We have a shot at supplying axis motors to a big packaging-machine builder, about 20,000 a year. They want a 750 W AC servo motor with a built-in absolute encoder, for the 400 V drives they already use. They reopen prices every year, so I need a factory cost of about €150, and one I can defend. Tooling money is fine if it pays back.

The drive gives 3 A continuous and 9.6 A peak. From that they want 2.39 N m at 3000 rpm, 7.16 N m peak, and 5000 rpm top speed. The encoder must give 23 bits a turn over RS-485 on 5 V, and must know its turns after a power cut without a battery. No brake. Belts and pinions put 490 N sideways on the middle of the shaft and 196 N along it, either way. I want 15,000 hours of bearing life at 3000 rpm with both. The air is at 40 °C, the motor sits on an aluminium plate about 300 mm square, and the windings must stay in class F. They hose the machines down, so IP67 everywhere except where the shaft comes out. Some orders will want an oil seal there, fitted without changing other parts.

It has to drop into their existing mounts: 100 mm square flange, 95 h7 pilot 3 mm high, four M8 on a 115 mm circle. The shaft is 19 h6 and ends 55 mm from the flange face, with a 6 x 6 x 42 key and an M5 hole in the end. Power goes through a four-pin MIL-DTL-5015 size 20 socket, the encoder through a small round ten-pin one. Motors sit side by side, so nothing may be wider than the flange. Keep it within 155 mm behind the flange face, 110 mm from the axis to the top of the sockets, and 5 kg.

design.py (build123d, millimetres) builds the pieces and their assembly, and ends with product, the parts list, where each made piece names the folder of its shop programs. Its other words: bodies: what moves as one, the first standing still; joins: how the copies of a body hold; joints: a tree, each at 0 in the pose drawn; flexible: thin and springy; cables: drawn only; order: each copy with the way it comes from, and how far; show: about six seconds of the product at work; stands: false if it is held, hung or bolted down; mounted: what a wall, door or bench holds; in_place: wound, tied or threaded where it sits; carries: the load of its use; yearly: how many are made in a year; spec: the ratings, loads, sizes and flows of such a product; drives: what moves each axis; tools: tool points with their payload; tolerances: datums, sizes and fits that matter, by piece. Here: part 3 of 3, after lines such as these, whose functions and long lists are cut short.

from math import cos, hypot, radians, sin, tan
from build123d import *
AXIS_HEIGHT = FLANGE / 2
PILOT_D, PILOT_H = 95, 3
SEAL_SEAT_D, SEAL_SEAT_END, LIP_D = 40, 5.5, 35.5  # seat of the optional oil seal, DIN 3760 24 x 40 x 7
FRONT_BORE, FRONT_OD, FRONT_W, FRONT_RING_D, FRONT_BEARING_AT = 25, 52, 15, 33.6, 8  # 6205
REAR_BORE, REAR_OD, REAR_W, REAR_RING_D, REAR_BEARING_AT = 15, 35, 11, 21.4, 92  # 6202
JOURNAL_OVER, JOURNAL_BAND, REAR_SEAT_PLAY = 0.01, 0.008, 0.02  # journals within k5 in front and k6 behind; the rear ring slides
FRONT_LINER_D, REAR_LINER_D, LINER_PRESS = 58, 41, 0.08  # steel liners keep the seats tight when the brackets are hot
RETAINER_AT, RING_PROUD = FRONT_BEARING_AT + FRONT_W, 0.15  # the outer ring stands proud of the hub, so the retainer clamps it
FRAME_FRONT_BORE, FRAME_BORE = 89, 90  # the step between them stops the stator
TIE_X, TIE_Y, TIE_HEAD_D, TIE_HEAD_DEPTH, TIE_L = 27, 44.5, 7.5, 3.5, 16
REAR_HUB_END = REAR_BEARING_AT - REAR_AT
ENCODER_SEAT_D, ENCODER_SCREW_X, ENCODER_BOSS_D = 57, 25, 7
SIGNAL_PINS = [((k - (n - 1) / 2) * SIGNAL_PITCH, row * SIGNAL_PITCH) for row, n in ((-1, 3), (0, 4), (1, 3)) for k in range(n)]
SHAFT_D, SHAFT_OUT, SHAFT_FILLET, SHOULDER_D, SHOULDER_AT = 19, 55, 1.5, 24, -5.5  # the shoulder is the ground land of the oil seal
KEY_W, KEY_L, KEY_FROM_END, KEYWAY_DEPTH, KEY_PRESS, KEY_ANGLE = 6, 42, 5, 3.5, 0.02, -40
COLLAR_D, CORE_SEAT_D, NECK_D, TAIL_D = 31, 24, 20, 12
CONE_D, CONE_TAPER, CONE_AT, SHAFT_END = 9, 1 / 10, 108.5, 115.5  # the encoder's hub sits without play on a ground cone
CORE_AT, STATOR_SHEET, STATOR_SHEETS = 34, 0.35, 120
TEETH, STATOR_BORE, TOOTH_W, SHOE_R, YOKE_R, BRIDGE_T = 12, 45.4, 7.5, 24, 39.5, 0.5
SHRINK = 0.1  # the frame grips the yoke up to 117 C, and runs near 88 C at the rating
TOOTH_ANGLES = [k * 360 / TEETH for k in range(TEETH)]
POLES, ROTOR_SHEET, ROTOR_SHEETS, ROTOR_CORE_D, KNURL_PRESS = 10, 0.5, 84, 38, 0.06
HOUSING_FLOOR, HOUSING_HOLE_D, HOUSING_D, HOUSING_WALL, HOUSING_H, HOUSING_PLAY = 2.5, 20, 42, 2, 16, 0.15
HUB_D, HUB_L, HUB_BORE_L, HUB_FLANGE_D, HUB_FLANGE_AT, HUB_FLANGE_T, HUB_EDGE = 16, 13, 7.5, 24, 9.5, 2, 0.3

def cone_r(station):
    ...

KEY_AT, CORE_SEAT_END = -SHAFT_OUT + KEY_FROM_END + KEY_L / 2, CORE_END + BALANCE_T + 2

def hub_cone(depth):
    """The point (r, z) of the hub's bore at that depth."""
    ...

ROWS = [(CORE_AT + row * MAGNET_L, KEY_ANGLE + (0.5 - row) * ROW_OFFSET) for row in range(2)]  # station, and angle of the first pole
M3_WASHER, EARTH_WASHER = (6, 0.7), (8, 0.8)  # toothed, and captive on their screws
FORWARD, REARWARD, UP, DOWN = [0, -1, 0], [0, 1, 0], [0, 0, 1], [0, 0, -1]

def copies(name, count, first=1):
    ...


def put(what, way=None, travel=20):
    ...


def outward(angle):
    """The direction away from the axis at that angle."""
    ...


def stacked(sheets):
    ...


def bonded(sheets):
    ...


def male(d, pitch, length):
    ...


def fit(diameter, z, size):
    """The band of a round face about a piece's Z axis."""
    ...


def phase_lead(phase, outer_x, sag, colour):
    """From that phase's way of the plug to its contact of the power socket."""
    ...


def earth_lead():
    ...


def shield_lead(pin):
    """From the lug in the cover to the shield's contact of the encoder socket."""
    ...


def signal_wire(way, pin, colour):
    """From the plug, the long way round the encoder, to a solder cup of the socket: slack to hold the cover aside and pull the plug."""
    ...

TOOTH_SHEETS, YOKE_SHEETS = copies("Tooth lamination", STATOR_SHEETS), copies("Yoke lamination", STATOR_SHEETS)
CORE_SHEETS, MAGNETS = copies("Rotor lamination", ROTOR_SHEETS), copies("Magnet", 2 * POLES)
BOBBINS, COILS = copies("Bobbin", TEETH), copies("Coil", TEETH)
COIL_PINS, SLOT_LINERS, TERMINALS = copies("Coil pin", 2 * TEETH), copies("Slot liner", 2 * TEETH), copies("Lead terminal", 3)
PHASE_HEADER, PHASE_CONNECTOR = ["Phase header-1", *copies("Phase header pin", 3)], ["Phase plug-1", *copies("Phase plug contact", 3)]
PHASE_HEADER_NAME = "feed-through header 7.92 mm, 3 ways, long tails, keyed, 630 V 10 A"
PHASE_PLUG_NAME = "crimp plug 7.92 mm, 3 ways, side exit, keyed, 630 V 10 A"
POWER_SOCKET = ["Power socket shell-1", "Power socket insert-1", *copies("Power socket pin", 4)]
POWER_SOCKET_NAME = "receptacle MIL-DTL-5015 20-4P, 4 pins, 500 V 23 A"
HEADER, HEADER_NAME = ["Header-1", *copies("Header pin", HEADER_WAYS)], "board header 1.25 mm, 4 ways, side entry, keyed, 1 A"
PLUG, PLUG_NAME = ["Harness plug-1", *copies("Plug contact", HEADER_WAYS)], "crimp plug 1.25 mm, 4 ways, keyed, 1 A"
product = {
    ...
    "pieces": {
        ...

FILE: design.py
        "Coil pin": {"bought": "bobbin terminal pin 0.64 square x 7.5, tinned", "material": "phosphor bronze", "finish": "tin", "grams": 0.03},
        "Stator resin": {"bought": "filled epoxy resin for vacuum potting, class F", "material": "epoxy", "finish": "#5a4632 plastic", "grams": 135},
        "Magnet": {"bought": "neodymium arc magnet N45UH, 11.5 x 21 x 3", "material": "neodymium", "finish": "nickel", "grams": 4.4},
        "Magnet band": {"bought": "glass-fibre banding tape with resin, 0.2 x 21", "material": "glass fibre", "finish": "#d9cf9f plastic",
                        "grams": 1},
        "Key": {"bought": "parallel key 6x6x42, round ends, section to DIN 6885", "material": "steel C45", "finish": "steel", "grams": 11.4},
        "Stator key": {"bought": "ISO2338 6x8"},
        # Both bearings are the sealed kind with non-contact lips (2RZ) and C3 play, greased for life
        "Front bearing outer ring": {"bought": "BEARING 6205", "grams": 90},
        "Front bearing inner ring": {"bought": "BEARING 6205", "grams": 38},
        "Rear bearing outer ring": {"bought": "BEARING 6202", "grams": 33},
        "Rear bearing inner ring": {"bought": "BEARING 6202", "grams": 12},
        "Wave washer": {"bought": "wave washer 34.3 x 26.7 x 0.4, free height 2.5, 90 N at 0.8", "material": "spring steel",
                        "finish": "blackened steel", "grams": 1, "flexible": True},
        "Front O-ring": {"bought": "ORING 84x2", "material": "rubber NBR"},
        "Rear O-ring": {"bought": "ORING 85x2", "material": "rubber NBR"},
        "Cover O-ring": {"bought": "ORING 60x2", "material": "rubber NBR"},
        "Code disc": {"bought": "glass code disc 34 x 16 x 1, absolute track", "material": "glass", "finish": "chrome", "grams": 1.8},
        "Turn magnet": {"bought": "ring magnet 12 x 6.5 x 3, magnetised across", "material": "neodymium", "finish": "nickel", "grams": 1.8},
        "Optical sensor": {"bought": "reflective encoder chip with its LED on the die, 23 bit, 3.3 V, gap 1 to 2, placed within 0.3",
                           "material": "epoxy", "finish": "black plastic", "grams": 0.1},
        "Turn sensor": {"bought": "Wiegand wire sensor 15 x 6 x 5", "material": "copper", "finish": "copper", "grams": 0.8},
        "Header": {"bought": HEADER_NAME, "material": "PA6", "finish": "white plastic", "grams": 0.15},
        "Header pin": {"bought": HEADER_NAME, "material": "brass", "finish": "tin", "grams": 0.01},
        "Harness plug": {"bought": PLUG_NAME, "material": "PA6", "finish": "white plastic", "grams": 0.1},
        "Plug contact": {"bought": PLUG_NAME, "material": "phosphor bronze", "finish": "tin", "grams": 0.02},
        "Encoder socket": {"bought": "round receptacle, 10 pins, square flange, IP67, for the 5 V supply and RS-485", "material": "zinc",
                           "finish": "#55585a paint", "grams": 12},
        "Power socket shell": {"bought": POWER_SOCKET_NAME, "material": "aluminium", "finish": "#6a6e70 paint", "grams": 18},
        "Power socket insert": {"bought": POWER_SOCKET_NAME, "material": "PBT-GF30 V0", "finish": "black plastic", "grams": 10},
        "Power socket pin": {"bought": POWER_SOCKET_NAME, "material": "copper", "finish": "silver", "grams": 1.4},
        "Earth lug": {"bought": "crimp ring terminal M4, 1 mm2", "material": "copper", "finish": "tin", "grams": 0.6},
        "Shield lug": {"bought": "crimp ring terminal M3, 0.5 mm2", "material": "copper", "finish": "tin", "grams": 0.2},
        "Lead terminal": {"bought": "board receptacle for a 1.2 pin, right angle, 10 A", "material": "brass", "finish": "tin", "grams": 0.15},
        "Phase header": {"bought": PHASE_HEADER_NAME, "material": "PBT-GF30 V0", "finish": "white plastic", "grams": 1.6},
        "Phase header pin": {"bought": PHASE_HEADER_NAME, "material": "brass", "finish": "tin", "grams": 0.2},
        "Phase plug": {"bought": PHASE_PLUG_NAME, "material": "PBT-GF30 V0", "finish": "white plastic", "grams": 1.4},

        "Phase plug contact": {"bought": PHASE_PLUG_NAME, "material": "phosphor bronze", "finish": "tin", "grams": 0.2},
        "Cup sleeve": {"bought": "heat-shrink tube 4.8, 7 long, 600 V", "material": "polyolefin", "finish": "black plastic", "grams": 0.04},
        "Dowel": {"bought": "ISO2338 3x8"},
        "Hub pin": {"bought": "ISO2338 2x5"},
        # Screws that go into metal and have no toothed washer carry a thread-locking patch
        "Bracket screw": {"bought": "low head six-lobe screw ISO 14580 M4x16", "material": "steel", "finish": "blackened steel", "grams": 2.3,
                          "threads": male(4, 0.7, TIE_L)},
        "Box screw": {"bought": "socket cap screw M3x10 with captive toothed washer", "material": "steel", "finish": "zinc steel", "grams": 1.1,
                      "threads": male(3, 0.5, 10 - M3_WASHER[1])},
        "Power socket screw": {"bought": "pan head screw M3x10 with captive toothed washer", "material": "steel", "finish": "zinc steel",
                               "grams": 0.9, "threads": male(3, 0.5, 10 - M3_WASHER[1])},
        "Shield screw": {"bought": "pan head screw M3x6 with captive toothed washer", "material": "steel", "finish": "zinc steel", "grams": 0.7,
                         "threads": male(3, 0.5, 6 - M3_WASHER[1])},
        "Earth screw": {"bought": "pan head screw M4x8 with captive toothed washer", "material": "steel", "finish": "zinc steel", "grams": 1.6,
                        "threads": male(4, 0.7, 8 - EARTH_WASHER[1])},
        "Cover screw": {"bought": "ISO4762 M3x10", "finish": "blackened steel"},
        "Hub screw": {"bought": "ISO4762 M3x8", "material": "stainless steel 304", "finish": "stainless steel"},  # it lies inside the turn magnet
        "Retainer screw": {"bought": "ISO7380 M3x8"},
        "Encoder screw": {"bought": "ISO7045 M3x8"},
        "Encoder socket screw": {"bought": "ISO7045 M2.5x6", "finish": "zinc steel"},
        "Board screw": {"bought": "TAPPING 2.2x6.5"},
    },
    "bodies": {
        "stator": ["Frame-1"],
        "rotor": ["Shaft-1", "Key-1", *CORE_SHEETS, *MAGNETS, *copies("Magnet band", 2), *copies("Balance ring", 2), "Front bearing inner ring-1",
                  "Rear bearing inner ring-1", "Encoder hub-1", "Hub pin-1", "Code disc-1", "Turn magnet-1", "Hub screw-1"],
    },
    "joins": [
        # The sheets carry a bonding varnish and are baked into stacks; the balance rings are glued to the ends of the rotor's stack
        *bonded(TOOTH_SHEETS), *bonded(YOKE_SHEETS), *bonded(["Balance ring-1", *CORE_SHEETS, "Balance ring-2"]),
        *[[tooth, yoke, "press"] for tooth, yoke in zip(TOOTH_SHEETS, YOKE_SHEETS)],
        *[[yoke, "Frame-1", "press"] for yoke in YOKE_SHEETS],  # shrunk in, with the frame at 150 C
        ["Stator key-1", "Frame-1", "press"],
        *[[coil, bobbin, "tie"] for coil, bobbin in zip(COILS, BOBBINS)],
        *[[pin, BOBBINS[k // 2], "press"] for k, pin in enumerate(COIL_PINS)],
        *[[pin, other, "solder"] for k, pin in enumerate(COIL_PINS) for other in (COILS[k // 2], "Connection board-1")],
        *[[terminal, other, "solder"] for terminal, pin in zip(TERMINALS, PHASE_HEADER[1:]) for other in ("Connection board-1", pin)],
        *[[part, "Stator resin-1", "glue"] for part in (*COILS, *SLOT_LINERS, "Connection board-1")],  # potted
        ["Stator resin-1", "Frame-1", "glue"],
        ["Front liner-1", "Front bracket-1", "press"],
        ["Rear liner-1", "Rear bracket-1", "press"],
        *[[sheet, "Shaft-1", "press"] for sheet in CORE_SHEETS + copies("Balance ring", 2)],  # on a knurl, drawn smooth
        # Each magnet is glued to all the sheets under it, of which the middle one is named
        *[[magnet, CORE_SHEETS[k // POLES * ROTOR_SHEETS // 2 + ROTOR_SHEETS // 4], "glue"] for k, magnet in enumerate(MAGNETS)],
        *[[magnet, f"Magnet band-{k // POLES + 1}", "glue"] for k, magnet in enumerate(MAGNETS)],
        ["Key-1", "Shaft-1", "press"],
        ["Front bearing inner ring-1", "Shaft-1", "press"],
        ["Rear bearing inner ring-1", "Shaft-1", "press"],
        *[[dowel, "Frame-1", "press"] for dowel in copies("Dowel", 2)],  # m6 in H7, and shut in by two blind holes
        ["Phase header-1", "Frame-1", "press"],
        ["Phase plug-1", "Phase header-1", "press"],  # held by its friction lock
        *[[sleeve, pin, "press"] for sleeve, pin in zip(copies("Cup sleeve", 4), POWER_SOCKET[2:])],  # shrunk on
        *[[spacer, "Box gasket-1", "press"] for spacer in copies("Gasket spacer", 4)],
        *[[spacer, "Socket gasket-1", "press"] for spacer in copies("Gasket spacer", 4, 5)],
        ["Hub pin-1", "Encoder hub-1", "press"],  # m6 in H7
        ["Code disc-1", "Encoder hub-1", "glue"],
        ["Turn magnet-1", "Encoder hub-1", "glue"],
        *[[part, "Encoder board-1", "solder"] for part in (*copies("Optical sensor", 2), "Turn sensor-1")],
        *[[part, "Encoder board-1", "solder"] for part in HEADER],  # the housing by two tabs
        ["Harness plug-1", "Header-1", "press"],  # held by its friction lock
        # Contacts and inserts are barbed, latched or bonded into their housings by their makers
        *[[part, unit[0], "press"] for unit in (HEADER, PLUG, PHASE_HEADER, PHASE_CONNECTOR) for part in unit[1:]],
        *[[part, "Power socket insert-1", "press"] for part in POWER_SOCKET if "insert" not in part],
    ],
    "joints": [{"name": "shaft", "type": "hinge", "on": "stator", "moves": "rotor", "at": [0, 0, AXIS_HEIGHT], "axis": FORWARD}],
    # All twelve coils drive all twenty magnets. The torques hold to 3000 rpm; the speed is the top speed of 5000 rpm
    "drives": [{"joint": "shaft", "by": ["Coil-1", "Magnet-1"], "rated": 2.39, "peak": 7.16, "speed": 30000, "brake": False}],
    "tools": [{"on": "Shaft-1", "at": [0, -SHAFT_OUT / 2, AXIS_HEIGHT], "payload_kg": 50}],
    # Power: 400 V three-phase PWM from the servo drive, 3 A rated and 9.6 A peak. Socket contacts A, B and C reach U, V and W of the connection
    #   board by 0.75 mm2 leads, a keyed plug and its header; in that sequence the shaft turns anticlockwise, seen from its end.
    # Earth: contact D reaches the earth screw on the frame. Toothed washers bite through the coats of box and socket shell, and their screws
    #   run in bare threads, so both are bonded to the frame. Brackets and cover meet it on bare faces.
    # Encoder: 5 V, 0.1 A from the drive, and one RS-485 pair back to it. Four wires (5 V, 0 V, S-, S+) join socket and encoder board.
    #   The cable's shield ends on a lug in the cover, and never meets the board.
    # There is no brake, fan or temperature sensor. Fuses, overload guard and safe torque off are in the drive; the motor never meets the mains.
    "cables": [
        phase_lead("U", -20, 4.5, "red"),
        phase_lead("V", -16, 0, "white"),
        phase_lead("W", 16, 0, "blue"),
        earth_lead(),
        *[signal_wire(way, SIGNAL_PINS[pin], colour) for way, (pin, colour) in enumerate(((0, "red"), (3, "black"), (5, "blue"), (7, "white")))],
        shield_lead(SIGNAL_PINS[9]),
    ],
    "order": [
        {"group": "yoke", "steps": stacked(YOKE_SHEETS)},
        *[{"group": f"wound bobbin {k + 1}", "steps": [
            put(BOBBINS[k]),
            put(COIL_PINS[2 * k:2 * k + 2], REARWARD, 10),
            {"put": SLOT_LINERS[2 * k:2 * k + 2], "in_place": "wound"},
            {"put": [COILS[k]], "in_place": "wound"}]} for k in range(TEETH)],
        {"group": "stator", "steps": [
            *stacked(TOOTH_SHEETS),
            *[put(f"@wound bobbin {k + 1}", outward(angle), 20) for k, angle in enumerate(TOOTH_ANGLES)],
            # The warm yoke slides on over the bobbins' noses, as far as the fixture's anvil
            put("@yoke", FORWARD, 55),
            put("Connection board-1", REARWARD, 10),
            put(TERMINALS, REARWARD, 10)]},
        {"group": "rotor", "steps": [
            put("Shaft-1"),
            # The sheets go on as two baked stacks, and the magnets are magnetised once they are banded
            *[put(part, REARWARD, 90) for part in ("Balance ring-1", *CORE_SHEETS, "Balance ring-2")],
            *[put(magnet, outward(ROWS[k // POLES][1] + k * 360 / POLES), 10) for k, magnet in enumerate(MAGNETS)],
            *[{"put": [band], "in_place": "wound"} for band in copies("Magnet band", 2)],
            put(["Front bearing inner ring-1", "Front bearing outer ring-1"], FORWARD, 85),
            put(["Rear bearing inner ring-1", "Rear bearing outer ring-1"], REARWARD, 30)]},
        {"group": "drive end", "steps": [
            put("Front bracket-1"),
            put("Front liner-1", REARWARD),  # then bored to size, with the bracket held by its pilot, and washed
            put("Front O-ring-1", REARWARD),
            put("@rotor", REARWARD, 85),
            put("Bearing retainer-1", REARWARD, 100),
            put(copies("Retainer screw", 3), REARWARD)]},
        {"group": "rear end", "steps": [
            put("Rear bracket-1"),
            put("Rear liner-1", FORWARD),  # then bored to size, with the bracket held by the cover's ring, and washed
            put("Rear O-ring-1", FORWARD),
            put("Cover O-ring-1", REARWARD),
            put("Wave washer-1", FORWARD)]},
        # The hub turns on a master cone under a microscope, and the disc is nudged until its track runs true within 0.003; then light sets the glue
        {"group": "encoder rotor", "steps": [put("Encoder hub-1"), put("Hub pin-1", outward(KEY_ANGLE), 6), put("Code disc-1", REARWARD, 10),
                                             put("Turn magnet-1", REARWARD, 10)]},
        {"group": "encoder electronics", "steps": [put("Encoder board-1"), put(copies("Optical sensor", 2), FORWARD, 10),
                                                   put("Turn sensor-1", REARWARD, 10), put(HEADER, REARWARD, 10)]},
        {"group": "box seal", "steps": [put("Box gasket-1"), put(copies("Gasket spacer", 4), UP, 5)]},
        {"group": "socket seal", "steps": [put("Socket gasket-1"), put(copies("Gasket spacer", 4, 5), UP, 5)]},
        # The power socket's leads are soldered, sleeved and crimped on the bench; plug and earth lug pass through the box's hole
        {"group": "power socket", "steps": [put(POWER_SOCKET), put(copies("Cup sleeve", 4), DOWN, 10)]},
        {"group": "box", "steps": [put("Connector box-1"), put("@socket seal", UP), put("@power socket", UP, 25),
                                   put(copies("Power socket screw", 4), UP, 30)]},
        # The encoder socket comes with its harness, whose plug is fed through the cover's hole
        {"group": "cover", "steps": [put("Encoder cover-1"), put("Sealing washer-1", UP), put("Encoder socket-1", UP),
                                     put(copies("Encoder socket screw", 4), UP), put("Shield lug-1", FORWARD, 30),
                                     put("Shield screw-1", FORWARD, 35)]},
        put("Frame-1"),
        put("Stator key-1", UP, 10),  # pressed on to an anvil in the bore, which sets its depth
        put("@stator", REARWARD, 75),
        # The header's pins are soldered in the terminals through the frame's open end. The resin is poured there, under vacuum, round a mandrel.
        # A collar fills the seat of the rear spigot meanwhile, and moulds the resin's rim
        put(PHASE_HEADER, UP, 25),
        {"put": ["Stator resin-1"], "in_place": "poured"},
        put("Dowel-1", FORWARD, 10),
        put("Dowel-2", REARWARD, 10),
        put("@drive end", FORWARD, 115),
        put(copies("Bracket screw", 4), FORWARD, 25),
        put("@rear end", REARWARD, 35),
        put(copies("Bracket screw", 4, 5), REARWARD, 30),
        put("@box seal", UP),
        put("Earth lug-1", UP),
        put("Earth screw-1", UP),
        put(PHASE_CONNECTOR, UP, 10),
        put("@box", UP, 30),
        put(copies("Box screw", 4), UP, 35),
        put("Encoder housing-1", REARWARD),
        put(copies("Encoder screw", 2), REARWARD, 30),
        put("@encoder rotor", REARWARD),
        put("Hub screw-1", REARWARD),
        put("@encoder electronics", REARWARD, 10),
        put(copies("Board screw", 3), REARWARD),
        put(PLUG, [1, 0, 0], 6),
        # The motor is turned against a reference encoder; the table of angle errors and the poles' offset are stored in its own encoder
        put("@cover", REARWARD, 35),
        put(copies("Cover screw", 3), REARWARD, 40),
        put("Key-1", outward(KEY_ANGLE), 10),
    ],
    "show": [{"move": {"shaft": 90}, "seconds": 0.7}, {"move": {"shaft": 180}, "seconds": 0.7},
             {"move": {"shaft": 1620}, "seconds": 2.6, "steady": True},
             {"move": {"shaft": 0}, "seconds": 2}],
    "tolerances": {
        "Shaft": {"datums": [[(FRONT_BORE + JOURNAL_OVER) / 2, 0, FRONT_BEARING_AT + FRONT_W / 2], [(FRONT_BORE + COLLAR_D) / 4, 0, RETAINER_AT]],
                  "features": [fit(SHAFT_D, KEY_AT, "h6"),
                               fit(FRONT_BORE + JOURNAL_OVER, FRONT_BEARING_AT + FRONT_W / 2, [-JOURNAL_BAND, 0]),
                               fit(REAR_BORE + JOURNAL_OVER, REAR_BEARING_AT + REAR_W / 2, [-JOURNAL_BAND, 0]),
                               fit(2 * cone_r(CONE_AT + HUB_BORE_L / 2), CONE_AT + HUB_BORE_L / 2, "js6")]},
        "Encoder hub": {"features": [fit(2 * hub_cone(HUB_BORE_L / 2)[0], HUB_BORE_L / 2, "JS7")]},
        "Front bracket": {"features": [fit(PILOT_D, -PILOT_H / 2, "h7"), fit(SEAL_SEAT_D, SEAL_SEAT_END / 2, "H8"),
                                       fit(FRONT_LINER_D, FRONT_BEARING_AT + FRONT_W / 2, "JS7")]},
        "Rear bracket": {"features": [fit(REAR_LINER_D, REAR_HUB_END + REAR_W / 2, "H7")]},
        "Front liner": {"features": [fit(FRONT_LINER_D + LINER_PRESS, FRONT_W / 2, "js7"), fit(FRONT_OD, FRONT_W / 2, "JS7")]},
        "Rear liner": {"features": [fit(REAR_LINER_D + LINER_PRESS, REAR_W / 2, "js7"), fit(REAR_OD + REAR_SEAT_PLAY, REAR_W / 2, "JS7")]},
        "Yoke lamination": {"features": [fit(FRAME_BORE + SHRINK, STATOR_SHEET / 2, [-0.05, 0.05])]},
        "Encoder housing": {"features": [fit(ENCODER_SEAT_D - HOUSING_PLAY, HOUSING_FLOOR / 2, [-0.13, 0.13])]},
    },
    "carries": [{"on": ["Shaft-1"], "newtons": 490}],
    "stands": False,
    "mounted": ["Front bracket-1"],
    "spec": {
        "size": [100, 194, 148], "grams": 4100, "volts": 400, "watts": 750, "ip": 67,  # IP67 leaves out the shaft's passage
        "mates": [["Front bracket-1", "PCD 115"], ["Shaft-1", "M5"]],
        "loads": [{"on": "Shaft-1", "newtons": 490, "way": DOWN, "at": [0, -SHAFT_OUT / 2, AXIS_HEIGHT]},
                  {"on": "Shaft-1", "newtons": 196, "way": REARWARD},
                  {"joint": "shaft", "newton_metres": 7.16}],
    },
}
